**Background**

Injection moulders trim gates with air-driven nippers, fixed to the robot's end tooling or to a cutting station beside the press. We want a pneumatic nipper for plastic gates. The moulder runs it around the clock and pays for its repairs, so blunt jaws must be quick and cheap to replace.

**Goals**

- Cutting force of 2,745 N at 40 mm from the jaws' pivot, at 0.6 MPa.
- Take round gates up to 10 mm in soft plastic and 6 mm in hard plastic.
- Cut flush with a flat moulded face, with the tool's axis at 30° to that face and nothing else touching it.
- Open by itself when the air is vented or lost.
- Use no more than 750 cm³ of free air a cut.
- Change jaws within five minutes, with hand tools and the nipper on its bracket.
- Let each edge lose 0.25 mm to wear and regrinding.
- Reach one million cuts before anything but the jaws is replaced.

**Constraints**

- 1,500 a year.
- At most 255 mm long with its air connection, 65 mm square in section, and 1.4 kg.
- Existing brackets: four M5 screws on 60 x 46 mm, on any side; two M5 bolts passing through near the front, 40 mm apart; or two M6 screws in the rear, 40 mm apart.
- Filtered, lubricated air at 0.5 to 0.6 MPa from the cell's own valve, through 8 mm tube, from the rear or the side. Port threads to ISO 7-1. No electrics.
- Warm moulding shop with oil mist and resin dust.
- Selling price about €400 with jaws; spare jaw set below €120.
- The maker has a general machine shop for turning, milling, grinding and sheet work. Local suppliers cast, forge, mould, heat-treat, coat and wind springs.

## Design

**What the cut asks of the air**

The rating is a torque: 2,745 N x 0.040 m = 110 N m on each jaw. It has to be there from the first bite, because a 10 mm gate touches the edges while they are almost fully open.

Tails as short as the blades' 40 mm would need 2,745 N on each. Even one such push, taken straight from the piston at 0.6 MPa, needs a 76 mm bore, which cannot fit in a 65 mm section. So the jaws get long tails, and a wedge between piston and tails multiplies the thrust.

A 50 mm bore gives 1,178 N at 0.6 MPa and fits a 56 mm square body. A 40 mm bore gives only 754 N. With 100 N lost to spring and seal, it would need a wedge angle of about 7° a side and almost 90 mm of stroke, and it would lock at a friction coefficient of 0.12. The larger bore wins.

**A hollow cone squeezes the tails**

The piston carries a hollow cone that slides over both tails. Links could do the same, but every added pin is another joint to buy, grease and replace.

The cone starts at 14° a side. Near the end of that part, the spring and seal leave about 1,040 N. With greased steel at a coefficient of 0.1, each tail is squeezed with about 1,450 N at 82.5 mm from the pivot. That makes 120 N m, or 111 N m after pivot friction, the jaws' opening spring and the thrust's own lever: about 2,780 N at 40 mm.

The last few millimetres are at 12°. As the edges meet, the same sum gives 1,610 N x 81 mm, less 8 N m, or about 3,060 N. A 12° cone throughout would need 52 mm of stroke instead of 45.5, and more air with it.

The tails load the cone almost at a point, so aluminium would dent. The piston is turned from 6061-T6 and hard anodised. The cone is a separate liner of 16MnCr5, case-hardened, ground and phosphated to hold grease, and pressed into the piston.

**Jaws that lie flat on the moulding**

The blades' flat sides lean 30° to the tool's axis, so the tool can tilt clear of the part. The fork narrows to 30 mm for the same reason; a full 56 mm width would strike the face. The nearest point is the end of the pivot screw, 1.7 mm clear.

The jaws open 8° each. At 40 mm the edges stand 2 x 40 x sin 8° = 11.1 mm apart. Each edge is 23 mm long and has a 50° bevel about 1 mm wide, backed by a hollow, so regrinding removes little steel.

Both jaws are cut from O1 plate, milled, turned at the tail, hardened and ground. Plate needs no forging dies, which keeps the spare set's price down at this volume.

**Two pivots in one**

As the edges meet, the jaws press on each other at the pivot with the cut and the squeeze together: 3,060 + 1,610 = 4,670 N. A 5 mm screw alone would see about 240 MPa in shear, and 110 MPa of rubbing pressure in an 8.5 mm hub.

So a hollow rivet of 42CrMo4 joins the jaws, with a hardened 16 mm journal. Over 6 mm of bearing the pressure is 49 MPa. The rivet is pressed and swaged into the lower jaw, and the upper jaw turns on it.

The 5 mm screw through the rivet only holds the jaw set against the piston's push, at most about 1,100 N. It sits in two steel bushes, so repeated jaw changes do not wear the aluminium cheeks.

**Body and cap from bar**

The body is sawn from square 6061-T6 bar and milled to 56 mm. Bore, spring seat and cap thread are cut in one chucking, which keeps them in line. A casting would need tooling and the same boring afterwards, so bar suits 1,500 a year and the price. In steel, the body's 0.4 kg would become almost 1.2 kg and break the mass limit.

The bore leaves 3 mm at the middle of each side. Under pressure the thinnest point there is 1.6 mm, at the cap's seal, where 0.6 MPa gives a hoop stress of 0.6 x 26.4 / 1.6 = 10 MPa. The M5 holes sit in the corners, and their drillings end 1 mm from the bore. Holes from neighbouring sides would meet there, so the patterns are staggered by 10 mm.

The cap is turned from the same alloy and screws in on M52 x 1. It has a port at the rear and another at the side. The piston's boss reaches into the cap's recess and stops 1 mm from its floor, so little air is wasted.

**Sliding, sealing and opening**

Two bought PTFE guide rings carry the piston, one each side of a nitrile O-ring. The piston's land is 49.6 mm, so its metal stays off the bore. A second O-ring seals the cap.

The return spring has 2.8 mm wire. It gives 1.56 N/mm x 29 mm = 45 N at rest and 116 N at full stroke. A small spring between the tails adds about 11 N at rest and keeps them on the cone. The spring room breathes through the jaw slot.

The closed edges end the working stroke. Beyond it the piston has 5.5 mm of overtravel. The jaws' bending takes an estimated 2.6 mm at the rated cut. The other 2.9 mm closes each edge by 2.9 x tan 12° x 40/81 = 0.3 mm. The heels stand back by 0.8 mm so that reground edges still meet. With the jaws out, the liner lands on a flat ring in the body.

**Air line**

A straight 8 mm push-in fitting goes into the rear Rp1/4 port and a socket plug into the side one. An elbow fitting lies in the box, to replace the straight one where the tube comes from the side. Air enters and leaves by the same tube. There are no cables.

**Assembly and jaw changes**

1. Press the bushes into the body and the liner into the piston; fit and grease the seal and guide rings.
2. Insert the return spring, then the piston in a slit foil sleeve that protects its seal from the thread.
3. Put the plug and seal on the cap. Hold the piston down with a rod through the rear port, screw on the cap, then add the fitting.
4. Join the jaws with their spring and rivet, pack the cone, the room behind its liner and the pivot with MoS2 grease, and slide the set in from the front.
5. Fit the screw, washer and self-locking nut. Stop when the washer touches, so that the jaws stay free.

For a jaw change only the screw, its nut and washer come off. The cap stays shut.

**Check against the brief**

- **Rated force:** to be tested. Calculation gives 2,780 N at 0.6 MPa with good grease, only about 1% over the target. At 0.5 MPa it falls to about 2,250 N. At a friction coefficient of 0.15 it is about 2,350 N even at 0.6 MPa, so grease at every jaw change is part of the rating. If the test falls short, the liner's 14° must become shallower, which costs stroke and air.
- **Gates:** the 11.1 mm opening admits 10 mm. A gate that size must sit about 43 mm from the pivot to lie wholly on the edge, where some 2,600 N is left. Cutting both plastics is to be tested.
- **Flush cut at 30°:** met, 1.7 mm clear.
- **Opening without air:** to be tested with grease, missed without it. The 12° cone locks itself above a coefficient of 0.21, and the spring should free it up to about 0.26. Run dry, it would stick. Before release, cuts amid oil mist and resin dust must show how long one packing of grease keeps the cone free, and the instructions must have it renewed well before then, even between jaw changes.
- **Air:** met by the nipper itself, with 750 cm³ allowed, not counting what fills the tube from the valve. The stroke sweeps 89 cm³; with about 7 cm³ of dead room, 96 x 6.9 = 660 cm³. With all the overtravel used it is about 740 cm³. This is the price of the large bore. Each metre of tube with a 5 mm bore adds about 120 cm³; if the buyer counts that, the valve must sit at the nipper.
- **Jaw change in five minutes:** to be tested; one screw and nut, and the fresh grease.
- **Edge wear:** 0.3 mm calculated; to be tested, as it rests on the estimated bending. If that takes more than 3.1 mm, the overtravel must grow.
- **One million cuts:** to be tested. The jaws are exempt, so the parts to watch are the liner, loaded almost at a point, and the piston's seal, which slides 2 x 45.5 mm a cut, or 91 km in all. The liner's contact pressure must be worked out before release. So must the jaw's fatigue life: the stress at the root of its lap is estimated at 660 MPa as the edges meet.
- **Oil mist and resin dust:** to be tested; the pivot and the jaw slot have no seals. If dust gets through to the cone, the slot needs a cover. The shop's warmth is far below the 100 °C or so that nitrile bears.
- **Size and mass:** met with the air connection at the rear, at 228.5 mm long (255 allowed), 56 mm square (65) and about 1.2 kg (1.4). A fitting in the side port would miss the section, as it reaches about 43 mm from the centreline where 32.5 mm is allowed. So tools that take their air from the side get the elbow in the rear port instead. It is bought to reach at most 32 mm from the centreline and 40 mm behind the cap, which keeps the section within 2 x 32 = 64 mm and the length within 58 + 155 + 40 = 253 mm. Whether the existing rear brackets leave room for it is a question for the buyer. The model shows the straight fitting only.
- **Brackets and air connection:** met on all four sides, with four M5 on 60 x 46 mm each, and at the front, with two 5.3 mm through holes 40 mm apart. The air connection is met too: the ports are Rp1/4 to ISO 7-1, and the 8 mm tube comes from the rear or, with the elbow, from the side. The rear has its two M6 40 mm apart, but the elbow's room at the rear brackets is still open. The cap stops at its own angle when tightened, so on the rear holes the cutting plane must be set by hand. If the buyer's rear brackets can't be turned for that, the cap needs a shim that stops it at the right angle.
- **Price:** not costed; quotes must settle both the €400 and the spare set's €120 before release. Bar and plate stock, the single chucking of the bore, bought seals and the separate jaw set serve it.

design.py (build123d, millimetres) builds the pieces and their assembly, and ends with product, the parts list, where each made piece names the folder of its shop programs. Its other words: bodies: what moves as one, the first standing still; joins: how the copies of a body hold; joints: a tree, each at 0 in the pose drawn; flexible: thin and springy; stops: copies that meet at the end of a range; followers: pushed along until they touch; springs: their two ends; order: each copy with the way it comes from, and how far; show: about six seconds of the product at work; stands: false if it is held, hung or bolted down; mounted: what a wall, door or bench holds; set: formed after fitting; part_of: the larger machine; yearly: how many are made in a year; spec: the ratings, loads, sizes and flows of such a product; turn: leaves its place by turning; drives: what moves each axis; tools: tool points with their payload.

FILE: design.py
"""Square-body pneumatic nipper, size 30, with angled jaws for plastic.

The piston's hollow cone squeezes the tails of two crossed jaws; two springs open them again.
x runs along the body toward the cap and is 0 at the jaw pivot.
"""
from math import cos, pi, radians, sin, sqrt, tan

from build123d import *


def sind(angle):
    return sin(radians(angle))


def cosd(angle):
    return cos(radians(angle))


def tand(angle):
    return tan(radians(angle))


LEAD_IN = 0.5
SMALL_LEAD = 0.3
ROOT_R = 0.5  # in the inside corners of hardened pieces
POINT_ANGLE = 118

# Body
SIDE = 56
HALF = SIDE / 2
EDGE_BREAK = 0.5
NOSE_X = -10
NOSE_LENGTH = 35
SQUARE_LENGTH = 110
SHOULDER_X = NOSE_X + NOSE_LENGTH
REAR_X = SHOULDER_X + SQUARE_LENGTH
NOSE_HEIGHT = 29
NOSE_R = 3
FORK_WIDTH = 30
COVE_R = (SIDE - FORK_WIDTH) / 2
SLOT_WIDTH = 17.1
SLOT_END_X = SHOULDER_X + 8
REAR_FACE_D = 63
FRONT_HOLE_D = 5.3  # drilled right through
FRONT_HOLE_SINK = 7
FRONT_HOLE_X = SHOULDER_X + 3
FRONT_HOLE_SPAN = 40
# Mounting faces: 4 x M5 on 60 x 46, staggered on neighbouring faces
MOUNT_D, MOUNT_PITCH, MOUNT_DEPTH, MOUNT_DRILL_DEPTH, MOUNT_SINK = 5, 0.8, 11, 12.5, 6
MOUNT_ALONG, MOUNT_ACROSS = 60, 46
MOUNT_CHEEK_X = REAR_X - 20 - MOUNT_ALONG / 2
MOUNT_SLOT_X = REAR_X - 30 - MOUNT_ALONG / 2

# Cylinder
BORE_D = 50
STROKE = 45.5  # to where the edges meet
OVERTRAVEL = 5.5  # the jaws' bending takes 2.6 of it at the rated cut; the rest takes up 0.3 of wear on each edge
SPRING_SEAT_X = 34
SPRING_SEAT_D, SPRING_SEAT_DEPTH = 48.5, 3  # centres the spring's end coil and keeps the others off the bore
THROAT_D = 43
STOP_X, STOP_D = 32, 37  # flat ring on which the liner lands when the overtravel is used up, or the jaws are out
CAP_THREAD_D, CAP_THREAD_PITCH = 52, 1
CAP_THREAD_CORE = CAP_THREAD_D - CAP_THREAD_PITCH
THREAD_PLAY = 0.1  # both halves of the cap's thread are cut this much deeper in diameter, for the anodising
SEAL_BORE_D, SEAL_BORE_DEPTH = 52.8, 4.5
SEAL_LEAD = 1  # ramp that takes the cap seal in; its mouth is wider than the free ring
RELIEF_D, RELIEF_WIDTH = 52.4, 1.5
RELIEF_X = REAR_X - 13
BORE_LEAD = 1.4  # ramp that takes the piston's seal and guide rings into the bore

# Cap
CAP_D = 55
CAP_LENGTH = 20
CAP_EDGE_R = 1.5
SPIGOT_CHAMFER = 0.8
COLLAR_LENGTH = 2.5
CAP_FLATS = 45
FLAT_LENGTH = 15
FLAT_ROOT_R = 4
CAP_CLOCK = 50  # drawn tight with 50 N m, each cap stops at its own angle; the body's side faces set the cutting plane
SPIGOT_LENGTH = 12
PILOT_D, PILOT_LENGTH = SEAL_BORE_D - 0.1, 1.5  # centres the cap and keeps the seal off the ramp
RECESS_D = 33
DISH_D, DISH_DEPTH = 28, 8.5  # takes the piston's boss; both ports open into it
CAP_GROOVE_D, CAP_GROOVE_WIDTH = 49.6, 2.8  # squeezes the ring by 20%
CAP_GROOVE_END = PILOT_LENGTH + CAP_GROOVE_WIDTH
CAP_SEAL = (49.5, 2)  # O-ring S50
# Air ports: Rp1/4 to ISO 7-1
PORT_D, PORT_PITCH, PORT_DRILL, PORT_SINK = 13.157, 1.337, 11.8, 14
SIDE_PORT_Z, SIDE_PORT_ANGLE = 10.5, 15
SIDE_PORT_DEPTH, SIDE_PORT_DRILL_DEPTH = 13.1, 15.5
# Rear mounting face: 2 x M6, 40 apart
REAR_D, REAR_PITCH, REAR_DEPTH, REAR_DRILL_DEPTH, REAR_SINK = 6, 1, 12, 15, 7
REAR_SPAN, REAR_ANGLE = 40, -45

# Push-in fitting for 8 mm tube, and the DIN 906 plug of the side port.
# Their R1/4 threads taper 1:16 and seal on their flanks; they are drawn parallel
FITTING_FLATS, FITTING_HEX, FITTING_NOSE, FITTING_NOSE_R = 14, 9, 2.5, 1.6
FITTING_THREAD, FITTING_BORE = 9, 6
TUBE_D, TUBE_DEPTH = 8, 15
SLEEVE_D, SLEEVE_DEPTH, SLEEVE_OUT = 10, 5, 2.2
BARB_D, BARB = 11, 1.5
RING_D, RING_THICK = 13.5, 1.8
PLUG_LENGTH, PLUG_KEY, PLUG_KEY_DEPTH, PLUG_SUNK = 10, 7, 5, 1

# Jaws, drawn closed: the blade points to -x, y is across, the hollow side is +z
JAW_THICK = 17
JAW_OPEN = 8
HUB_R = 17
LAP_R = 18
LAP_PLAY = 0.04
HORN_X, HORN_R = 10.5, 1
CROTCH_R = 2  # the cutter's radius stays between hub and inner faces
TIP_X, TIP_WIDTH = -58, 12.5
BACK_X = -42  # where the blade's back starts to curve in
ROOT_GAP = 0.8  # the heel stands this far behind the edge, so that worn and reground edges still meet
HEEL_X, HEEL_R = -35, 7  # relief at the root of the edge
EDGE_START_X = HEEL_X - sqrt(HEEL_R**2 - (HEEL_R - ROOT_GAP) ** 2)
EDGE_LEAN, LEAN_X, LEAN_R = 30, -33, 12
STEP_X = -28
RIM_X, RIM_SLOPE = -46, 15
HOLLOW_WIDTH, HOLLOW_R, HOLLOW_SLOPE, HOLLOW_ROOT_R = 12.2, 9, 15, 1
EDGE_THICK, EDGE_ANGLE = 0.6, 50
# Tails
TAIL_END, TAIL_GAP, TAIL_TAPER = 88, 1.5, 5.5
BACK_R = 6
# Each tail ends in a turned cam, slimmer than the cone at every opening, so that it bears on its crown alone
CAM_AXIS = 2.2  # from the closed jaws' centreline
CAM_X, CAM_Y, CAM_R = 75, -21.2, 30  # the crown's arc
CAM_TAPER, CAM_START_X = 10, 55  # the cone in which the crown runs out into the tail
RUN_OUT_X, RUN_OUT_ANGLE, RUN_OUT_R = 30, 30, 30
POCKET_D, POCKET_X, POCKET_FLOOR = 8, 25, 11.5  # square to the spring when the jaws are open
POCKET_WALL = 6.2  # from the floor to the lead-in
# A ball-ended relief in the blade's inner face keeps the lap's root away from the crotch, where the jaw is in tension
SCOOP_D, SCOOP_X, SCOOP_FLOOR = 6, -19, 5
SCOOP_Z = SCOOP_D / 2 - 0.1  # it dips just under the lap

# Jaw rivet
RIVET_HEAD_D, RIVET_HEAD = 20, 2
JOURNAL_D = 16
RIVET_SEAT_D = 13
SWAGE_D = 15
HEAD_SEAT_D = RIVET_HEAD_D + 0.2
SWAGE_RELIEF_D = 9  # countersink that keeps the swage out of the bore
RUNNING_PLAY = 0.04
PRESS = 0.02  # of rivet and bushes

# Pivot
PIVOT_D = 5
BUSH_D, FLANGE_D, FLANGE = 8, 10, 0.6
BUSH_LENGTH = 6.3
HEAD_D, HEAD_HEIGHT, HEAD_R, DRIVE_WIDTH, DRIVE_DEPTH = 8, 2.2, 0.8, 1.2, 1.2
GRIP = FORK_WIDTH + 2 * FLANGE
# The self-locking nut needs no preload: it is run up only until its washer touches, and leaves the jaws their side play
SCREW_LENGTH, THREAD_LENGTH, NUT_PITCH = 40, 9, 0.8  # M5
NUT_FLATS, NUT_HEIGHT, NUT_COLLAR, NUT_COLLAR_D, NUT_TOP_D = 8, 4.7, 1.5, 7.5, 6.4
WASHER_D, WASHER_BORE, WASHER_THICK = 10, 5.3, 1

# Piston and cone liner; z runs from the liner's mouth toward the cap
MOUTH_X = STOP_X + STROKE + OVERTRAVEL
LAND_D, LAND_LENGTH = BORE_D - 0.4, 17
LAND_END = REAR_X - SPIGOT_LENGTH - MOUTH_X
LAND_START = LAND_END - LAND_LENGTH
RIB = 1  # in front of each groove
# The piston rides on two guide rings in ISO 10766 grooves, one each side of its seal; its metal never meets the bore
BAND_GROOVE_D, BAND_GROOVE_WIDTH = 46.9, 4
BAND_PLAY = 0.08  # both grooves are cut this much deeper in diameter, for the anodising of piston and bore and the swell round the pressed liner
BAND_THICK, BAND_WIDTH, BAND_CUT = 1.52, 3.9, 2
GROOVE_D, GROOVE_WIDTH = 45.4, 3.6  # squeezes the ISO 3601 ring by 13%
GROOVE_START = LAND_START + BAND_GROOVE_WIDTH + 2 * RIB
BAND_STARTS = (LAND_START + RIB, GROOVE_START + GROOVE_WIDTH + RIB)
PISTON_SEAL = (45, 2.65)
GUIDE_D = 41
BOSS_D, BOSS_END_D, BOSS_END = 30, 22, LAND_END + 19.5
PISTON_FLOOR = 2.8
ENTRY_ANGLE, CUT_ANGLE = 14, 12
LINER_LENGTH, LINER_WALL = 51, 2.8
LINER_COLLAR, LINER_SEAT_D, LINER_SEAT = 13, 37, 8
LINER_PRESS, LINER_PLAY = 0.04, 0.05

# Springs: wire, outside diameter, active coils, free length
RETURN_SPRING = (2.8, 47.5, 4.5, 101)  # ends ground square; within its 0.8 of tolerance it clears the guide and, squeezed, the bore
RETURN_FITTED = MOUTH_X + LAND_START - SPRING_SEAT_X
JAW_SPRING = (0.8, 7, 13, 31)
JAW_SPRING_FITTED = 2 * POCKET_FLOOR

# Air supply, N/mm2
PRESSURE_LOW, PRESSURE = 0.5, 0.6
PISTON_AREA = pi * BORE_D**2 / 4
RETURN_DRAG = 150  # N that the return spring and the seal take at full stroke
# Rated cut in N at full pressure, and its distance from the pivot
CUT_FORCE, CUT_REACH = 2745, 40


def cone_apex(opening, angle):
    """x of the apex of a cone of that half angle which touches the tails at that opening."""
    x = CAM_X * cosd(opening) - CAM_Y * sind(opening) + CAM_R * sind(angle)
    y = CAM_X * sind(opening) + CAM_Y * cosd(opening) + CAM_R * cosd(angle)
    return x + y / tand(angle)


# The steeper cone touches the open tails at rest and gives the rated cut from the first bite; the shallower one
# shuts the edges with a tenth more. Both count on grease: the cone, the room behind the liner and the jaws' pivot
# are packed with MoS2 grease at assembly and at every change of jaws.
ENTRY_APEX = cone_apex(JAW_OPEN, ENTRY_ANGLE) - MOUTH_X
CUT_APEX = cone_apex(0, CUT_ANGLE) + STROKE - MOUTH_X
KNEE = (ENTRY_APEX * tand(ENTRY_ANGLE) - CUT_APEX * tand(CUT_ANGLE)) / (tand(ENTRY_ANGLE) - tand(CUT_ANGLE))


def cone_radius(z):
    return max((ENTRY_APEX - z) * tand(ENTRY_ANGLE), (CUT_APEX - z) * tand(CUT_ANGLE))


def point_length(d):
    return d / 2 / tand(POINT_ANGLE / 2)


def turned(profile):
    """A half section (r, z) revolved about z."""
    with BuildPart() as part:
        with BuildSketch(Plane.XZ):
            Polygon(*profile, align=None)
        revolve(axis=Axis.Z)
    return part.part


def tapped_hole(d, depth, drill, drill_depth, sink):
    """The room of a countersunk blind thread that enters at z = 0."""
    return turned([(0, 0), (sink / 2, 0), (d / 2, (d - sink) / 2), (d / 2, -depth), (drill / 2, -depth),
                   (drill / 2, -drill_depth), (0, -drill_depth - point_length(drill))])


def nearest(shapes, *point):
    return shapes.sort_by_distance(point)[0]


def bore_profile():
    """(r, x) of the cylinder, from its mouth to the drill's point."""
    return [(SEAL_BORE_D / 2 + LEAD_IN, REAR_X), (SEAL_BORE_D / 2, REAR_X - SEAL_LEAD),
            (SEAL_BORE_D / 2, REAR_X - SEAL_BORE_DEPTH), (CAP_THREAD_D / 2, REAR_X - SEAL_BORE_DEPTH - LEAD_IN),
            (CAP_THREAD_D / 2, RELIEF_X + RELIEF_WIDTH), (RELIEF_D / 2, RELIEF_X + RELIEF_WIDTH),
            (RELIEF_D / 2, RELIEF_X), (CAP_THREAD_CORE / 2, RELIEF_X), (BORE_D / 2, RELIEF_X - BORE_LEAD),
            (BORE_D / 2, SPRING_SEAT_X + SPRING_SEAT_DEPTH + BORE_LEAD), (SPRING_SEAT_D / 2, SPRING_SEAT_X + SPRING_SEAT_DEPTH),
            (SPRING_SEAT_D / 2, SPRING_SEAT_X), (THROAT_D / 2, SPRING_SEAT_X), (THROAT_D / 2, STOP_X),
            (STOP_D / 2, STOP_X), (0, STOP_X - point_length(STOP_D))]


def body_outline():
    """The body seen along the pivot."""
    with BuildSketch() as outline:
        Polygon((NOSE_X, -NOSE_HEIGHT / 2), (SHOULDER_X, -HALF), (REAR_X, -HALF), (REAR_X, HALF),
                (SHOULDER_X, HALF), (NOSE_X, NOSE_HEIGHT / 2), align=None)
        fillet(outline.vertices().group_by(Axis.X)[0], NOSE_R)
    return outline.sketch


def make_body():
    cheek_faces = [Plane((0, way * HALF, 0), (1, 0, 0), (0, way, 0)) for way in (-1, 1)]
    slot_faces = [Plane((0, 0, way * HALF), (1, 0, 0), (0, 0, way)) for way in (-1, 1)]
    mount = tapped_hole(MOUNT_D, MOUNT_DEPTH, MOUNT_D - MOUNT_PITCH, MOUNT_DRILL_DEPTH, MOUNT_SINK)
    outline = body_outline()
    with BuildPart() as body:
        with BuildSketch(Plane.YZ.offset(NOSE_X)) as bar:
            Rectangle(SIDE, SIDE)
            chamfer(bar.vertices(), EDGE_BREAK)
        extrude(amount=REAR_X - NOSE_X)
        # Tapered nose
        with BuildSketch(Plane.XZ):
            add(outline)
        extrude(amount=SIDE, both=True, mode=Mode.INTERSECT)
        # Cheeks with their coves, and the slot with its lead-in
        with BuildSketch():
            with Locations(*[(SHOULDER_X - SIDE / 2, way * HALF) for way in (-1, 1)]):
                SlotOverall(SIDE, 2 * COVE_R)
            with Locations((SLOT_END_X, 0)):
                Rectangle(SIDE, SLOT_WIDTH, align=(Align.MAX, Align.CENTER))
            with Locations((NOSE_X, 0)):
                RegularPolygon(SLOT_WIDTH / 2 + LEAD_IN, 4)
        extrude(amount=SIDE, both=True, mode=Mode.SUBTRACT)
        # Cylinder, and the bevel of the rear corners
        with BuildSketch():
            Polygon((REAR_X, 0), *[(x, r) for r, x in bore_profile()], align=None)
            Polygon((REAR_X, REAR_FACE_D / 2), (REAR_X, REAR_FACE_D / 2 + HALF),
                    (REAR_X - HALF, REAR_FACE_D / 2 + HALF), align=None)
        revolve(axis=Axis.X, mode=Mode.SUBTRACT)
        # Mounting holes
        for faces, x in ((cheek_faces, MOUNT_CHEEK_X), (slot_faces, MOUNT_SLOT_X)):
            with Locations(*faces), Locations((x, 0)), GridLocations(MOUNT_ALONG, MOUNT_ACROSS, 2, 2):
                add(mount, mode=Mode.SUBTRACT)
        with Locations(*slot_faces), Locations((FRONT_HOLE_X, 0)), GridLocations(0, FRONT_HOLE_SPAN, 1, 2):
            CounterSinkHole(FRONT_HOLE_D / 2, FRONT_HOLE_SINK / 2, counter_sink_angle=90)
        # Seats of the bushes
        with Locations(*[face.offset(-COVE_R) for face in cheek_faces]):
            CounterSinkHole(BUSH_D / 2, (BUSH_D + LEAD_IN) / 2, counter_sink_angle=90)
    return body.part


def make_cap():
    """z = 0 is the face that seats on the body; the flats face y, and the side port's angle counts from +x."""
    thread_r, lead = CAP_THREAD_D / 2, SPIGOT_CHAMFER
    rear_hole = tapped_hole(REAR_D, REAR_DEPTH, REAR_D - REAR_PITCH, REAR_DRILL_DEPTH, REAR_SINK)
    side_port = tapped_hole(PORT_D, SIDE_PORT_DEPTH, PORT_DRILL, SIDE_PORT_DRILL_DEPTH, PORT_SINK)
    with BuildPart() as cap:
        with BuildSketch(Plane.XZ) as section:
            Polygon((PORT_D / 2, DISH_DEPTH), (DISH_D / 2, DISH_DEPTH), (DISH_D / 2, 0),
                    (RECESS_D / 2, 0), (RECESS_D / 2, LEAD_IN - SPIGOT_LENGTH),
                    (RECESS_D / 2 + LEAD_IN, -SPIGOT_LENGTH), (thread_r - lead, -SPIGOT_LENGTH),
                    (thread_r, lead - SPIGOT_LENGTH), (thread_r, -CAP_GROOVE_END),
                    (CAP_GROOVE_D / 2, -CAP_GROOVE_END), (CAP_GROOVE_D / 2, -PILOT_LENGTH),
                    (PILOT_D / 2, -PILOT_LENGTH), (PILOT_D / 2, 0), (HALF, 0),
                    (HALF, COLLAR_LENGTH), (CAP_D / 2, COLLAR_LENGTH), (CAP_D / 2, CAP_LENGTH),
                    (PORT_SINK / 2, CAP_LENGTH), (PORT_D / 2, CAP_LENGTH - (PORT_SINK - PORT_D) / 2), align=None)
            fillet(nearest(section.vertices(), CAP_D / 2, CAP_LENGTH, 0), CAP_EDGE_R)
        revolve(axis=Axis.Z)
        # Spanner flats
        with BuildSketch(Plane.YZ):
            with Locations((0, CAP_LENGTH)), GridLocations(CAP_FLATS + CAP_LENGTH, 0, 2, 1):
                RectangleRounded(CAP_LENGTH, 2 * FLAT_LENGTH, FLAT_ROOT_R)
        extrude(amount=HALF, both=True, mode=Mode.SUBTRACT)
        with Locations((0, 0, CAP_LENGTH)), PolarLocations(REAR_SPAN / 2, 2, REAR_ANGLE):
            add(rear_hole, mode=Mode.SUBTRACT)
        with Locations(Rot(0, 0, SIDE_PORT_ANGLE)), Locations(Plane((CAP_D / 2, 0, SIDE_PORT_Z), (0, 1, 0), (1, 0, 0))):
            add(side_port, mode=Mode.SUBTRACT)
    return cap.part


def liner_outside():
    """(r, z) of the liner's outside, from the mouth."""
    seat_r, seat_end = (LINER_SEAT_D + LINER_PRESS) / 2, LINER_COLLAR + LINER_SEAT
    return [(GUIDE_D / 2 - LEAD_IN / 2, 0), (GUIDE_D / 2, LEAD_IN), (GUIDE_D / 2, LINER_COLLAR), (seat_r, LINER_COLLAR),
            (seat_r, seat_end - 2 * LEAD_IN), (seat_r - LEAD_IN, seat_end), (cone_radius(seat_end) + LINER_WALL, seat_end),
            (cone_radius(LINER_LENGTH) + LINER_WALL, LINER_LENGTH)]


def liner_inside():
    return [(cone_radius(z), z) for z in (0, KNEE, LINER_LENGTH)]


def make_cone_liner():
    with BuildPart() as liner:
        with BuildSketch(Plane.XZ) as section:
            Polygon(*liner_outside(), *reversed(liner_inside()), align=None)
            fillet(nearest(section.vertices(), LINER_SEAT_D / 2, LINER_COLLAR, 0), ROOT_R)
        revolve(axis=Axis.Z)
    return liner.part


def piston_inside():
    """(r, z) of the piston's hollow: the liner's seat, then a cone that backs its wall."""
    seat_r, seat_end = LINER_SEAT_D / 2, LINER_COLLAR + LINER_SEAT + LEAD_IN
    floor = BOSS_END - PISTON_FLOOR
    return [(seat_r + LEAD_IN, LINER_COLLAR), (seat_r, LINER_COLLAR + LEAD_IN), (seat_r, seat_end),
            *[(cone_radius(z) + LINER_WALL + LINER_PLAY, z) for z in (seat_end, floor)], (0, floor)]


def piston_grooves():
    """(diameter, start, width) of the grooves in the land, from the front."""
    front, rear = [(BAND_GROOVE_D - BAND_PLAY, start, BAND_GROOVE_WIDTH) for start in BAND_STARTS]
    return [front, (GROOVE_D, GROOVE_START, GROOVE_WIDTH), rear]


def make_piston():
    land_r = LAND_D / 2
    with BuildPart() as piston:
        with BuildSketch(Plane.XZ):
            Polygon((GUIDE_D / 2, LINER_COLLAR), (GUIDE_D / 2, LAND_START), (land_r - SMALL_LEAD, LAND_START),
                    (land_r, LAND_START + SMALL_LEAD), (land_r, LAND_END - LEAD_IN), (land_r - LEAD_IN, LAND_END),
                    (BOSS_D / 2, LAND_END), (BOSS_END_D / 2, BOSS_END), (0, BOSS_END), *reversed(piston_inside()), align=None)
            for groove_d, start, width in piston_grooves():
                with Locations((groove_d / 2, start)):
                    Rectangle(land_r, width, align=Align.MIN, mode=Mode.SUBTRACT)
        revolve(axis=Axis.Z)
    return piston.part


def tail_back(x):
    """Distance of the tail's back, a tangent to the hub, from the centreline."""
    return HUB_R / cosd(TAIL_TAPER) - x * tand(TAIL_TAPER)


def cam_profile():
    """(r, x) about the cam's own axis: the cone's start, where it runs into the crown, and the tail's end."""
    centre_r = CAM_Y - CAM_AXIS
    r, x = centre_r + CAM_R * cosd(CAM_TAPER), CAM_X + CAM_R * sind(CAM_TAPER)
    return [(r + (x - CAM_START_X) * tand(CAM_TAPER), CAM_START_X), (r, x),
            (centre_r + sqrt(CAM_R**2 - (TAIL_END - CAM_X) ** 2), TAIL_END)]


def jaw_outline(side, crotch_r=CROTCH_R):
    """A closed jaw seen along the pivot. side is 1 for the upper jaw, whose blade lies at +y, and -1 for the lower."""
    def at(x, y):
        return (x, side * y)

    front_crotch = at(-sqrt(HUB_R**2 - ROOT_GAP**2), ROOT_GAP)
    rear_crotch = at(sqrt(HUB_R**2 - ROOT_GAP**2), -ROOT_GAP)
    hub_end = at(HUB_R * sind(TAIL_TAPER), -HUB_R * cosd(TAIL_TAPER))
    with BuildSketch() as outline:
        with BuildLine():
            Line(front_crotch, at(HEEL_X, ROOT_GAP))
            TangentArc(at(HEEL_X, ROOT_GAP), at(EDGE_START_X, 0), tangent=(-1, 0))
            Polyline(at(EDGE_START_X, 0), at(TIP_X, 0), at(TIP_X, TIP_WIDTH))
            TangentArc(at(BACK_X, HUB_R), at(TIP_X, TIP_WIDTH), tangent=(-1, 0))
            Line(at(BACK_X, HUB_R), at(0, HUB_R))
            RadiusArc(at(0, HUB_R), rear_crotch, side * HUB_R)
            Polyline(rear_crotch, at(TAIL_END, -TAIL_GAP), at(TAIL_END, -tail_back(TAIL_END)), hub_end)
            RadiusArc(hub_end, front_crotch, side * HUB_R)
        make_face()
        if crotch_r:
            fillet([nearest(outline.vertices(), *crotch, 0) for crotch in (front_crotch, rear_crotch)], crotch_r)
    return outline.sketch


def back_outline(side):
    """The line along which the tail's back is rounded: it leaves the tail behind the hub and clears the rest."""
    end, clear = TAIL_END + 3 * BACK_R, 2 * HUB_R
    run_out = (RUN_OUT_X, -side * tail_back(RUN_OUT_X))
    away = (RUN_OUT_X - (clear - tail_back(RUN_OUT_X)) / tand(RUN_OUT_ANGLE), -side * clear)
    with BuildSketch() as outline:
        with BuildLine():
            Polyline((end, side * clear), (end, -side * tail_back(end)), run_out, away,
                     (TIP_X - clear, -side * clear), (TIP_X - clear, side * clear), close=True)
        make_face()
        knee = nearest(outline.vertices(), *run_out, 0)
        fillet([corner for corner in outline.vertices() if corner != knee], 2 * BACK_R)
        fillet(nearest(outline.vertices(), *run_out, 0), RUN_OUT_R)
    return outline.sketch


def lap_outline(side):
    """The room for the other jaw's hub. It flares round the horns of blade and tail."""
    horns = [(-1, side, HUB_R + HORN_R / 10), (1, -side, tail_back(HORN_X) + HORN_R / 10)]
    with BuildSketch() as lap:
        Circle(LAP_R)
        Rectangle(2 * HORN_X, 3 * HUB_R)
        for way_x, way_y, back in horns:
            with Locations((way_x * HORN_X, way_y * (back + HUB_R / 2))):
                Rectangle(HORN_X, HUB_R)
            fillet(nearest(lap.vertices(), way_x * HORN_X, way_y * back, 0), HORN_R)
    return lap.sketch


# The wall at the blade's root is square to the leaning edge. On it, x is across the jaw,
# y the height over the blade's flat side, and z runs along the edge toward the tip.
WALL_HEIGHT = JAW_THICK * cosd(EDGE_LEAN) + (STEP_X - LEAN_X) * sind(EDGE_LEAN)
EDGE_ROOT = Vector(STEP_X - WALL_HEIGHT * sind(EDGE_LEAN), 0, JAW_THICK / 2 - WALL_HEIGHT * cosd(EDGE_LEAN))
WALL = Plane(EDGE_ROOT, (0, -1, 0), (-cosd(EDGE_LEAN), 0, sind(EDGE_LEAN)))
EDGE_LENGTH = (EDGE_ROOT.X - TIP_X) / cosd(EDGE_LEAN)


DIP = (STEP_X - RIM_X) / (1 / tand(RIM_SLOPE) + tand(EDGE_LEAN))
DIP_CORNER = Vector(STEP_X - DIP * tand(EDGE_LEAN), 0, JAW_THICK / 2 - DIP)


def blade_cuts():
    """Seen from the jaw's back: what goes from the blade's leaning flat side, and the dip of its rim toward the wall."""
    half, reach = JAW_THICK / 2, 2 * JAW_THICK
    with BuildSketch() as cuts:
        Polygon((LEAN_X, -half), (LEAN_X - reach, reach * tand(EDGE_LEAN) - half), (LEAN_X - reach, -reach),
                (STEP_X, -reach), (STEP_X, -half), align=None)
        fillet(nearest(cuts.vertices(), LEAN_X, -half, 0), LEAN_R)
        Polygon((RIM_X, half), (DIP_CORNER.X, DIP_CORNER.Z), (STEP_X, half), align=None)
        fillet(nearest(cuts.vertices(), DIP_CORNER.X, DIP_CORNER.Z, 0), HOLLOW_ROOT_R)
    return cuts.sketch


def hollow_outline(side):
    """Section of the blade's hollow, on the wall."""
    top = 2 * JAW_THICK
    knee = (-side * HOLLOW_WIDTH, EDGE_THICK + HOLLOW_WIDTH * tand(HOLLOW_SLOPE))
    with BuildSketch() as hollow:
        with BuildLine():
            Polyline((side * HOLLOW_R, EDGE_THICK - HOLLOW_R * tand(HOLLOW_SLOPE)), knee,
                     (knee[0], top), (side * HOLLOW_R, top), close=True)
        make_face()
        fillet(nearest(hollow.vertices(), *knee, 0), HOLLOW_R)
    return hollow.sketch


def pocket_plane(side):
    """The floor of the spring's pocket, facing the other tail."""
    turn = Rot(0, 0, side * JAW_OPEN)
    return Plane(turn * Plane((POCKET_X, -side * POCKET_FLOOR, 0), (1, 0, 0), (0, side, 0)).location)


def jaw(side):
    half, reach = JAW_THICK / 2, 2 * JAW_THICK
    lap_plane = Plane.XY.offset(-side * LAP_PLAY / 2)
    hub_half, lap_half = jaw_outline(side), jaw_outline(side, 0)
    back, lap_section, cuts, hollow_section = back_outline(side), lap_outline(side), blade_cuts(), hollow_outline(side)
    pocket = turned([(0, 0), (POCKET_D / 2, 0), (POCKET_D / 2, POCKET_WALL), (POCKET_D / 2 + 2, POCKET_WALL + 2), (0, POCKET_WALL + 2)])
    with BuildPart() as rounding:
        extrude(back, half, both=True)
        fillet(rounding.edges().filter_by(Plane.XY), BACK_R)
    with BuildPart() as lap:
        with BuildSketch(lap_plane):
            add(lap_section)
        extrude(amount=JAW_THICK, dir=(0, 0, side))
        fillet(lap.faces().sort_by(Axis((0, 0, 0), (0, 0, side)))[0].edges(), ROOT_R)
    with BuildPart() as hollow:
        with BuildSketch(WALL):
            add(hollow_section)
        extrude(amount=reach, dir=WALL.z_dir)
        fillet(hollow.faces().sort_by(Axis(WALL.origin, WALL.z_dir))[0].edges(), HOLLOW_ROOT_R)
    with BuildPart() as part:
        for outline, way in ((hub_half, -side), (lap_half, side)):
            with BuildSketch(lap_plane):
                add(outline)
            extrude(amount=half - way * lap_plane.origin.Z, dir=(0, 0, way))
        add(rounding.part, mode=Mode.INTERSECT)
        add(lap.part, mode=Mode.SUBTRACT)
        # Cam
        with BuildSketch():
            with BuildLine():
                start, crown, end = [(x, -side * (CAM_AXIS + r)) for r, x in cam_profile()]
                cone = Line(start, crown)
                TangentArc(crown, end, tangent=cone % 1)
                Polyline(end, (reach + TAIL_END, end[1]), (reach + TAIL_END, -side * reach), (CAM_START_X, -side * reach), start)
            make_face()
        revolve(axis=Axis((0, -side * CAM_AXIS, 0), (1, 0, 0)), mode=Mode.SUBTRACT)
        # Blade
        with BuildSketch(Plane.XZ):
            add(cuts)
        extrude(amount=reach, both=True, mode=Mode.SUBTRACT)
        add(hollow.part, mode=Mode.SUBTRACT)
        # Ground bevel of the edge
        with BuildSketch(WALL):
            with BuildLine():
                Polyline((0, 0), (-side * half, half * tand(EDGE_ANGLE)), (side, half), (side, 0), close=True)
            make_face()
        extrude(amount=reach, dir=WALL.z_dir, mode=Mode.SUBTRACT)
        # Spring pocket
        with Locations(pocket_plane(side)):
            add(pocket, mode=Mode.SUBTRACT)
        # Relief at the lap's root
        scoop = Plane((SCOOP_X, side * SCOOP_FLOOR, side * SCOOP_Z), (0, -side, 0), (0, 0, 1))
        with BuildSketch(scoop):
            SlotOverall(HUB_R, SCOOP_D, align=(Align.MIN, Align.CENTER))
            split(bisect_by=Plane.XZ)
        revolve(axis=Axis(scoop.origin, scoop.x_dir), mode=Mode.SUBTRACT)
    return part.part


def make_upper_jaw():
    """Turns on the rivet's journal, under its head."""
    blank, lap, face = jaw(1), -LAP_PLAY / 2, -JAW_THICK / 2
    journal_r, head_r, edge = JOURNAL_D / 2, HEAD_SEAT_D / 2, LEAD_IN
    with BuildPart() as part:
        add(blank)
        with BuildSketch(Plane.XZ) as bore:
            Polygon((0, face), (head_r, face), (head_r, face + RIVET_HEAD), (journal_r + edge, face + RIVET_HEAD),
                    (journal_r, face + RIVET_HEAD + edge), (journal_r, lap), (0, lap), align=None)
            fillet(nearest(bore.vertices(), head_r, face + RIVET_HEAD, 0), ROOT_R)
        revolve(axis=Axis.Z, mode=Mode.SUBTRACT)
    return part.part


def make_lower_jaw():
    """The rivet is pressed into it and swaged into the countersink."""
    blank, lap, face = jaw(-1), LAP_PLAY / 2, JAW_THICK / 2
    seat_r, edge = RIVET_SEAT_D / 2, LEAD_IN
    with BuildPart() as part:
        add(blank)
        with BuildSketch(Plane.XZ):
            Polygon((0, lap), (seat_r + edge, lap), (seat_r, lap + edge), (seat_r, face - (SWAGE_D / 2 - seat_r)),
                    (SWAGE_D / 2, face), (0, face), align=None)
        revolve(axis=Axis.Z, mode=Mode.SUBTRACT)
    return part.part


def rivet_shank():
    """(r, z) of the rivet from its bore, over head and journal, to where the swage begins."""
    face, under = -JAW_THICK / 2, RIVET_HEAD - JAW_THICK / 2 - LAP_PLAY / 2
    bore_r, head_r = PIVOT_D / 2, RIVET_HEAD_D / 2
    journal_r, seat_r = (JOURNAL_D - RUNNING_PLAY) / 2, (RIVET_SEAT_D + PRESS) / 2
    return [(bore_r, face + LEAD_IN), (bore_r + LEAD_IN, face), (head_r, face), (head_r, under - LEAD_IN),
            (head_r - LEAD_IN, under), (journal_r, under), (journal_r, LAP_PLAY / 2 - SMALL_LEAD),
            (journal_r - SMALL_LEAD, LAP_PLAY / 2), (seat_r, LAP_PLAY / 2),
            (seat_r, JAW_THICK / 2 - (SWAGE_D - RIVET_SEAT_D) / 2)]


def rivet(end):
    """end: (r, z) of the shank's end, before or after swaging."""
    *_, under_head, _, _, shoulder, _ = shank = rivet_shank()
    with BuildPart() as part:
        with BuildSketch(Plane.XZ) as section:
            Polygon(*shank, *end, (PIVOT_D / 2, (JAW_THICK + PIVOT_D - SWAGE_RELIEF_D) / 2), align=None)
            fillet([nearest(section.vertices(), *corner, 0) for corner in (under_head, shoulder)], ROOT_R)
        revolve(axis=Axis.Z)
    return part.part


def make_jaw_rivet():
    return rivet([(SWAGE_D / 2, JAW_THICK / 2), (SWAGE_RELIEF_D / 2, JAW_THICK / 2)])


def make_cheek_bush():
    """z = 0 is the underside of the flange."""
    bore_r, seat_r, edge = PIVOT_D / 2, (BUSH_D + PRESS) / 2, SMALL_LEAD
    with BuildPart() as bush:
        with BuildSketch(Plane.XZ):
            Polygon((bore_r + edge, FLANGE), (FLANGE_D / 2, FLANGE), (FLANGE_D / 2, 0), (seat_r, 0),
                    (seat_r, LEAD_IN - BUSH_LENGTH), (seat_r - edge, -BUSH_LENGTH), (bore_r + edge, -BUSH_LENGTH),
                    (bore_r, edge - BUSH_LENGTH), (bore_r, FLANGE - edge), align=None)
        revolve(axis=Axis.Z)
    return bush.part


def make_pivot_screw():
    """z = 0 is the underside of the head. The thread is cut to class 6g, so its crests pass bushes and rivet."""
    shank_r, tip = (PIVOT_D - RUNNING_PLAY) / 2, -SCREW_LENGTH
    with BuildPart() as screw:
        with BuildSketch(Plane.XZ) as section:
            Polygon((0, HEAD_HEIGHT), (HEAD_D / 2, HEAD_HEIGHT), (HEAD_D / 2, 0), (shank_r, 0),
                    (shank_r, tip + THREAD_LENGTH), (PIVOT_D / 2, tip + THREAD_LENGTH), (PIVOT_D / 2, tip + LEAD_IN),
                    (PIVOT_D / 2 - LEAD_IN, tip), (0, tip), align=None)
            fillet(nearest(section.vertices(), HEAD_D / 2, HEAD_HEIGHT, 0), HEAD_R)
        revolve(axis=Axis.Z)
        with BuildSketch(Plane.XY.offset(HEAD_HEIGHT)):
            Rectangle(2 * HEAD_D, DRIVE_WIDTH)
        extrude(amount=-DRIVE_DEPTH, mode=Mode.SUBTRACT)
    return screw.part


def coil(spring, length):
    """The tube that a fitted coil spring fills"""
    wire, outer = spring[:2]
    with BuildPart() as part:
        with BuildSketch():
            Circle(outer / 2)
            Circle(outer / 2 - wire, mode=Mode.SUBTRACT)
        extrude(amount=length)
    return part.part


def make_return_spring():
    return coil(RETURN_SPRING, RETURN_FITTED)


def make_jaw_spring():
    return coil(JAW_SPRING, JAW_SPRING_FITTED)


def o_ring(bore, cord):
    """As sold; in its groove it is squeezed flat"""
    with BuildPart() as ring:
        Torus((bore + cord) / 2, cord / 2)
    return ring.part


def make_piston_seal():
    return o_ring(*PISTON_SEAL)


def make_cap_seal():
    return o_ring(*CAP_SEAL)


def make_guide_ring():
    """A strip that is bent into its groove."""
    with BuildPart() as ring:
        with BuildSketch():
            Circle(BAND_GROOVE_D / 2 + BAND_THICK)
            Circle(BAND_GROOVE_D / 2, mode=Mode.SUBTRACT)
            Rectangle(BAND_CUT, BORE_D, align=(Align.CENTER, Align.MIN), mode=Mode.SUBTRACT)
        extrude(amount=BAND_WIDTH / 2, both=True)
    return ring.part


def make_pivot_washer():
    with BuildPart() as washer:
        with BuildSketch():
            Circle(WASHER_D / 2)
            Circle(WASHER_BORE / 2, mode=Mode.SUBTRACT)
        extrude(amount=WASHER_THICK)
    return washer.part


def make_pivot_nut():
    """Its collar holds the nylon ring."""
    top = NUT_HEIGHT + NUT_COLLAR
    corner = NUT_FLATS / 2 / cosd(30)
    drop = (corner - NUT_FLATS / 2) * tand(30)
    blank = turned([(PIVOT_D / 2, 0), (NUT_FLATS / 2, 0), (corner, drop), (corner, NUT_HEIGHT - drop), (NUT_FLATS / 2, NUT_HEIGHT),
                    (NUT_COLLAR_D / 2, NUT_HEIGHT), (NUT_COLLAR_D / 2, top - LEAD_IN), (NUT_TOP_D / 2, top), (PIVOT_D / 2, top)])
    with BuildPart() as nut:
        with BuildSketch():
            RegularPolygon(NUT_FLATS / 2, 6, major_radius=False)
        extrude(amount=top)
        add(blank, mode=Mode.INTERSECT)
    return nut.part


def make_air_fitting():
    """z = 0 is the underside of the hexagon."""
    top, corner, nose_r = FITTING_HEX + FITTING_NOSE, FITTING_FLATS * 0.6, FITTING_FLATS / 2 - 0.1
    with BuildPart() as fitting:
        with BuildSketch(Plane.XZ) as section:
            Polygon((FITTING_BORE / 2, -FITTING_THREAD), (PORT_D / 2 - 1, -FITTING_THREAD), (PORT_D / 2, 1 - FITTING_THREAD),
                    (PORT_D / 2, 0), (corner, 0), (corner, FITTING_HEX - 1.5), (nose_r, FITTING_HEX), (nose_r, top),
                    (SLEEVE_D / 2, top), (SLEEVE_D / 2, top - SLEEVE_DEPTH + BARB), (BARB_D / 2, top - SLEEVE_DEPTH + BARB),
                    (BARB_D / 2, top - SLEEVE_DEPTH), (TUBE_D / 2, top - SLEEVE_DEPTH), (TUBE_D / 2, top - TUBE_DEPTH),
                    (FITTING_BORE / 2, top - TUBE_DEPTH), align=None)
            fillet(nearest(section.vertices(), nose_r, top, 0), FITTING_NOSE_R)
        revolve(axis=Axis.Z)
        with BuildSketch():
            RegularPolygon(FITTING_FLATS / 2, 6, major_radius=False)
        extrude(amount=top, both=True, mode=Mode.INTERSECT)
    return fitting.part


def make_release_ring():
    """z = 0 is the fitting's mouth."""
    top = SLEEVE_OUT + RING_THICK
    with BuildPart() as ring:
        with BuildSketch(Plane.XZ) as section:
            Polygon((TUBE_D / 2, -SLEEVE_DEPTH), (SLEEVE_D / 2, -SLEEVE_DEPTH), (BARB_D / 2, BARB - SLEEVE_DEPTH),
                    (SLEEVE_D / 2, BARB - SLEEVE_DEPTH), (SLEEVE_D / 2, SLEEVE_OUT),
                    (RING_D / 2, SLEEVE_OUT), (RING_D / 2, top), (TUBE_D / 2 + LEAD_IN, top), (TUBE_D / 2, top - LEAD_IN), align=None)
            fillet(section.vertices().group_by(Axis.X)[-1], LEAD_IN)
        revolve(axis=Axis.Z)
    return ring.part


def make_port_plug():
    """z = 0 is its top."""
    with BuildPart() as plug:
        Cylinder(PORT_D / 2, PLUG_LENGTH, align=(Align.CENTER, Align.CENTER, Align.MAX))
        chamfer(plug.edges().filter_by(GeomType.CIRCLE), 1)
        with BuildSketch():
            RegularPolygon(PLUG_KEY / 2, 6, major_radius=False)
        extrude(amount=-PLUG_KEY_DEPTH, mode=Mode.SUBTRACT)
    return plug.part

# Places: ALONG turns a piece's z toward the cap, ACROSS toward the screw's head.
CENTRE = Pos(0, 0, HALF)
ALONG = CENTRE * Rot(0, 90, 0)
ACROSS = CENTRE * Rot(90, 0, 0)
PISTON_PLACE = ALONG * Pos(0, 0, MOUTH_X)
CAP_PLACE = ALONG * Pos(0, 0, REAR_X) * Rot(0, 0, 180 - CAP_CLOCK)
FITTING_PLACE = CAP_PLACE * Pos(0, 0, CAP_LENGTH) * Rot(0, 0, 40)
PLUG_PLACE = CAP_PLACE * Rot(0, 0, SIDE_PORT_ANGLE) * Pos(CAP_D / 2 - PLUG_SUNK, 0, SIDE_PORT_Z) * Rot(0, 90, 0)
FAR_CHEEK = ACROSS * Rot(180, 0, 0)

if __name__ == "__main__":
    bush, guide_ring = make_cheek_bush(), make_guide_ring()
    assembly = Compound(children=[
        CENTRE * make_body(),  # Body-1
        CAP_PLACE * make_cap(),  # Cap-1
        CAP_PLACE * Pos(0, 0, -PILOT_LENGTH - CAP_GROOVE_WIDTH / 2) * make_cap_seal(),  # Cap seal-1
        FITTING_PLACE * make_air_fitting(),  # Air fitting-1
        FITTING_PLACE * Pos(0, 0, FITTING_HEX + FITTING_NOSE) * make_release_ring(),  # Release ring-1
        PLUG_PLACE * make_port_plug(),  # Port plug-1
        PISTON_PLACE * make_piston(),  # Piston-1
        PISTON_PLACE * make_cone_liner(),  # Cone liner-1
        PISTON_PLACE * Pos(0, 0, GROOVE_START + GROOVE_WIDTH / 2) * make_piston_seal(),  # Piston seal-1
        *[PISTON_PLACE * Pos(0, 0, start + BAND_GROOVE_WIDTH / 2) * guide_ring for start in BAND_STARTS],  # Guide ring
        ALONG * Pos(0, 0, SPRING_SEAT_X) * make_return_spring(),  # Return spring-1
        ACROSS * Rot(0, 0, -JAW_OPEN) * make_upper_jaw(),  # Upper jaw-1
        ACROSS * Rot(0, 0, JAW_OPEN) * make_lower_jaw(),  # Lower jaw-1
        ACROSS * make_jaw_rivet(),  # Jaw rivet-1
        CENTRE * Pos(POCKET_X, 0, -POCKET_FLOOR) * make_jaw_spring(),  # Jaw spring-1
        *[cheek * Pos(0, 0, FORK_WIDTH / 2) * bush for cheek in (ACROSS, FAR_CHEEK)],  # Cheek bush
        ACROSS * Pos(0, 0, GRIP / 2) * Rot(0, 0, 120) * make_pivot_screw(),  # Pivot screw-1
        FAR_CHEEK * Pos(0, 0, GRIP / 2) * make_pivot_washer(),  # Pivot washer-1
        FAR_CHEEK * Pos(0, 0, GRIP / 2 + WASHER_THICK) * make_pivot_nut(),  # Pivot nut-1
    ])


def thread(male, d, pitch, start, end):
    return {"male": male, "d": d, "pitch": pitch, "from": start, "to": end}


def edge_point(side):
    """Where the rated force acts on an open jaw's edge."""
    return [-CUT_REACH * cosd(JAW_OPEN), JAW_THICK / 2 - (CUT_REACH + LEAN_X) * tand(EDGE_LEAN), HALF + side * CUT_REACH * sind(JAW_OPEN)]


PIVOT = [0, 0, HALF]
PLUG_WAY = [0, sind(CAP_CLOCK - SIDE_PORT_ANGLE), cosd(CAP_CLOCK - SIDE_PORT_ANGLE)]
FITTING_NAME = "push-in fitting PC8-02, straight, R1/4 for 8 mm tube, 1 MPa"

product = {
    "name": "Square-body pneumatic nipper with angled jaws",
    "yearly": 1500,
    "pieces": {
        "Body": {"folder": "body", "material": "aluminium 6061-T6", "finish": "#f0a81c anodised aluminium",
                 "threads": [thread(False, CAP_THREAD_D, CAP_THREAD_PITCH, [REAR_X - SEAL_BORE_DEPTH, 0, 0], [RELIEF_X + RELIEF_WIDTH, 0, 0])]},
        "Cap": {"folder": "cap", "material": "aluminium 6061-T6", "finish": "#232527 anodised aluminium",
                "threads": [thread(True, CAP_THREAD_D, CAP_THREAD_PITCH, [0, 0, -CAP_GROOVE_END], [0, 0, -SPIGOT_LENGTH])]},
        "Piston": {"folder": "piston", "material": "aluminium 6061-T6", "finish": "#77736a anodised aluminium"},
        "Cone liner": {"folder": "cone_liner", "material": "case-hardening steel 16MnCr5", "finish": "blackened steel"},
        "Upper jaw": {"folder": "upper_jaw", "material": "tool steel O1", "finish": "steel"},
        "Lower jaw": {"folder": "lower_jaw", "material": "tool steel O1", "finish": "steel"},
        "Jaw rivet": {"folder": "jaw_rivet", "material": "alloy steel 42CrMo4", "finish": "steel", "set": True},
        "Cheek bush": {"folder": "cheek_bush", "material": "alloy steel 42CrMo4", "finish": "blackened steel"},
        "Pivot screw": {"folder": "pivot_screw", "material": "alloy steel 42CrMo4", "finish": "blackened steel",
                        "threads": [thread(True, PIVOT_D, NUT_PITCH, [0, 0, THREAD_LENGTH - SCREW_LENGTH], [0, 0, -SCREW_LENGTH])]},
        "Return spring": {"folder": "return_spring", "material": "spring steel", "finish": "steel"},
        "Jaw spring": {"folder": "jaw_spring", "material": "spring steel", "finish": "steel"},
        "Piston seal": {"bought": "ORING 45x2.65", "material": "rubber NBR"},
        "Cap seal": {"bought": "ORING 49.5x2", "material": "rubber NBR"},
        "Guide ring": {"bought": "piston guide ring ISO 10766, 50 x 46.9 x 4, carbon-filled PTFE, cut", "material": "PTFE",
                       "finish": "#3a3a3a plastic", "grams": 1.9, "flexible": True},
        "Pivot washer": {"bought": "ISO7089 M5", "finish": "blackened steel"},
        "Pivot nut": {"bought": "ISO7040 M5", "finish": "blackened steel"},
        "Air fitting": {"bought": FITTING_NAME, "material": "brass", "finish": "nickel", "grams": 14,
                        "threads": [thread(True, PORT_D, PORT_PITCH, [0, 0, 0], [0, 0, -FITTING_THREAD])]},
        "Release ring": {"bought": FITTING_NAME, "material": "acetal (POM)", "finish": "#2a7fdc plastic", "grams": 0.5},
        "Port plug": {"bought": "hexagon socket pipe plug DIN 906 R1/4, sealant coated", "material": "steel", "finish": "blackened steel", "grams": 8,
                      "threads": [thread(True, PORT_D, PORT_PITCH, [0, 0, 0], [0, 0, -PLUG_LENGTH])]},
    },
    "bodies": {
        "body": ["Body-1"],
        "piston": ["Piston-1", "Cone liner-1", "Piston seal-1", "Guide ring-1", "Guide ring-2"],
        "upper jaw": ["Upper jaw-1"],
        "lower jaw": ["Lower jaw-1", "Jaw rivet-1"],
    },
    "joins": [["Cheek bush-1", "Body-1", "press"], ["Cheek bush-2", "Body-1", "press"],
              ["Cone liner-1", "Piston-1", "press"], ["Jaw rivet-1", "Lower jaw-1", "press"],
              ["Jaw rivet-1", "Lower jaw-1", "stake"]],
    "joints": [
        {"name": "stroke", "type": "slide", "on": "body", "moves": "piston", "at": [MOUTH_X + LAND_START, 0, HALF], "axis": [-1, 0, 0], "range": [0, STROKE]},
        {"name": "lower jaw", "type": "hinge", "on": "body", "moves": "lower jaw", "at": PIVOT, "axis": [0, 1, 0], "range": [0, JAW_OPEN]},
        # The upper jaw turns on the lower jaw's rivet, and the rivet on the pivot screw: one axis
        {"name": "upper jaw", "type": "hinge", "on": "body", "moves": "upper jaw", "at": PIVOT, "axis": [0, -1, 0], "range": [0, JAW_OPEN]},
    ],
    # The stroke ends where the cutting edges meet, and the tails then stop the cone; the body's stop lies OVERTRAVEL further on
    "stops": [{"joint": "stroke", "at": 0, "between": ["Piston-1", "Cap-1"]},
              {"joint": "stroke", "at": STROKE, "between": ["Cone liner-1", "Upper jaw-1"]}],
    "followers": [{"joint": "upper jaw", "between": ["Upper jaw-1", "Cone liner-1"], "toward": -1},
                  {"joint": "lower jaw", "between": ["Lower jaw-1", "Cone liner-1"], "toward": -1}],
    "springs": [{"copy": "Return spring-1", "from": ["body", [SPRING_SEAT_X, 0, HALF]], "to": ["piston", [SPRING_SEAT_X + RETURN_FITTED, 0, HALF]]},
                {"copy": "Jaw spring-1", "from": ["upper jaw", [POCKET_X, 0, HALF - POCKET_FLOOR]], "to": ["lower jaw", [POCKET_X, 0, HALF + POCKET_FLOOR]]}],
    # Supply: air at 0.5 to 0.6 MPa from the cell's 3/2 valve, through the fitting to the back of the piston,
    # about 660 cm3 of free air a stroke. The cell's stop button vents the line and the springs open the jaws.
    # The tool has no electrics. Rated and peak are the thrusts at 0.5 and 0.6 MPa, before spring and seal take their share
    "drives": [{"joint": "stroke", "by": ["Body-1", "Piston-1"], "rated": round(PRESSURE_LOW * PISTON_AREA),
                "peak": round(PRESSURE * PISTON_AREA), "speed": 200, "brake": False}],
    "tools": [{"on": "Lower jaw-1", "at": edge_point(-1), "payload_kg": 0}],
    # Cap, plug, fitting and nut are screwed along their ways in. The greased piston passes the thread in a slit foil sleeve,
    # pushed by a rod through the cap's open port; the sleeve is peeled off, and the rod holds the spring down while the cap
    # goes on unloaded. A gripper squeezes the greased tails as the jaws go in
    "order": [
        {"put": ["Body-1"]},
        {"put": ["Cheek bush-1"], "from": [0, -1, 0], "travel": 25},
        {"put": ["Cheek bush-2"], "from": [0, 1, 0], "travel": 25},
        {"put": ["Return spring-1"], "from": [1, 0, 0], "travel": 110},
        {"group": "piston", "steps": [
            {"put": ["Piston-1"]},
            {"put": ["Cone liner-1"], "from": [-1, 0, 0], "travel": 50},
            {"put": ["Piston seal-1"], "from": [1, 0, 0], "travel": 35},
            {"put": ["Guide ring-1"], "from": [-1, 0, 0], "travel": 35},
            {"put": ["Guide ring-2"], "from": [1, 0, 0], "travel": 35}]},
        {"put": ["@piston"], "from": [1, 0, 0], "travel": 70},
        {"group": "cap", "steps": [
            {"put": ["Cap-1"]},
            {"put": ["Port plug-1"], "from": PLUG_WAY, "travel": 25},
            {"put": ["Cap seal-1"], "from": [-1, 0, 0], "travel": 20}]},
        {"put": ["@cap"], "from": [1, 0, 0], "travel": 25},
        {"put": ["Air fitting-1", "Release ring-1"], "from": [1, 0, 0], "travel": 20},
        {"group": "jaw set", "steps": [
            {"put": ["Lower jaw-1"]},
            {"put": ["Jaw spring-1"], "from": [0, 0, -1], "travel": 30},
            {"put": ["Upper jaw-1"], "turn": {"at": PIVOT, "axis": [0, 1, 0], "angle": 25}, "from": [0, 1, 0], "travel": 25},
            {"put": ["Jaw rivet-1"], "from": [0, 1, 0], "travel": 25}]},
        {"put": ["@jaw set"], "from": [-1, 0, 0], "travel": 105},
        {"put": ["Pivot screw-1"], "from": [0, -1, 0], "travel": 55},
        {"put": ["Pivot washer-1"], "from": [0, 1, 0], "travel": 15},
        {"put": ["Pivot nut-1"], "from": [0, 1, 0], "travel": 15},
    ],
    "show": [{"move": {"stroke": STROKE}, "seconds": 1.5}, {"move": {"stroke": 0}, "seconds": 1.5},
             {"move": {"stroke": STROKE}, "seconds": 0.6}, {"move": {"stroke": 0}, "seconds": 0.9},
             {"move": {"stroke": STROKE}, "seconds": 0.6}, {"move": {"stroke": 0}, "seconds": 0.9}],
    "stands": False,
    "mounted": ["Body-1"],
    "part_of": "robot's gate-cutting tooling",
    "spec": {
        "grams": 1180,
        "size": [None, SIDE, SIDE],
        "mates": [["Body-1", f"M{MOUNT_D}"], ["Cap-1", f"M{REAR_D}"]],
        # "out" is the room behind the piston: the air leaves again by the way it came
        "flows": [{"of": "air", "bar": 10 * PRESSURE, "in": [REAR_X + CAP_LENGTH + FITTING_HEX, 0, HALF],
                   "out": [REAR_X + DISH_DEPTH - 0.5, 0, HALF], "bore": 5}],
        # "rated" is the thrust at 0.6 MPa that spring and seal leave for the cone
        "work": [{"drive": "stroke", "by": "fluid", "out": name, "travel": JAW_OPEN, "newtons": CUT_FORCE * CUT_REACH,
                  "rated": round(PRESSURE * PISTON_AREA) - RETURN_DRAG} for name in ("upper jaw", "lower jaw")],
        "loads": [{"in": "Body-1", "bar": 10 * PRESSURE}, {"in": "Cap-1", "bar": 10 * PRESSURE},
                  *[{"on": copy, "newtons": CUT_FORCE, "way": [0, 0, way], "at": edge_point(way)}
                    for copy, way in (("Upper jaw-1", 1), ("Lower jaw-1", -1))]],
    },
}
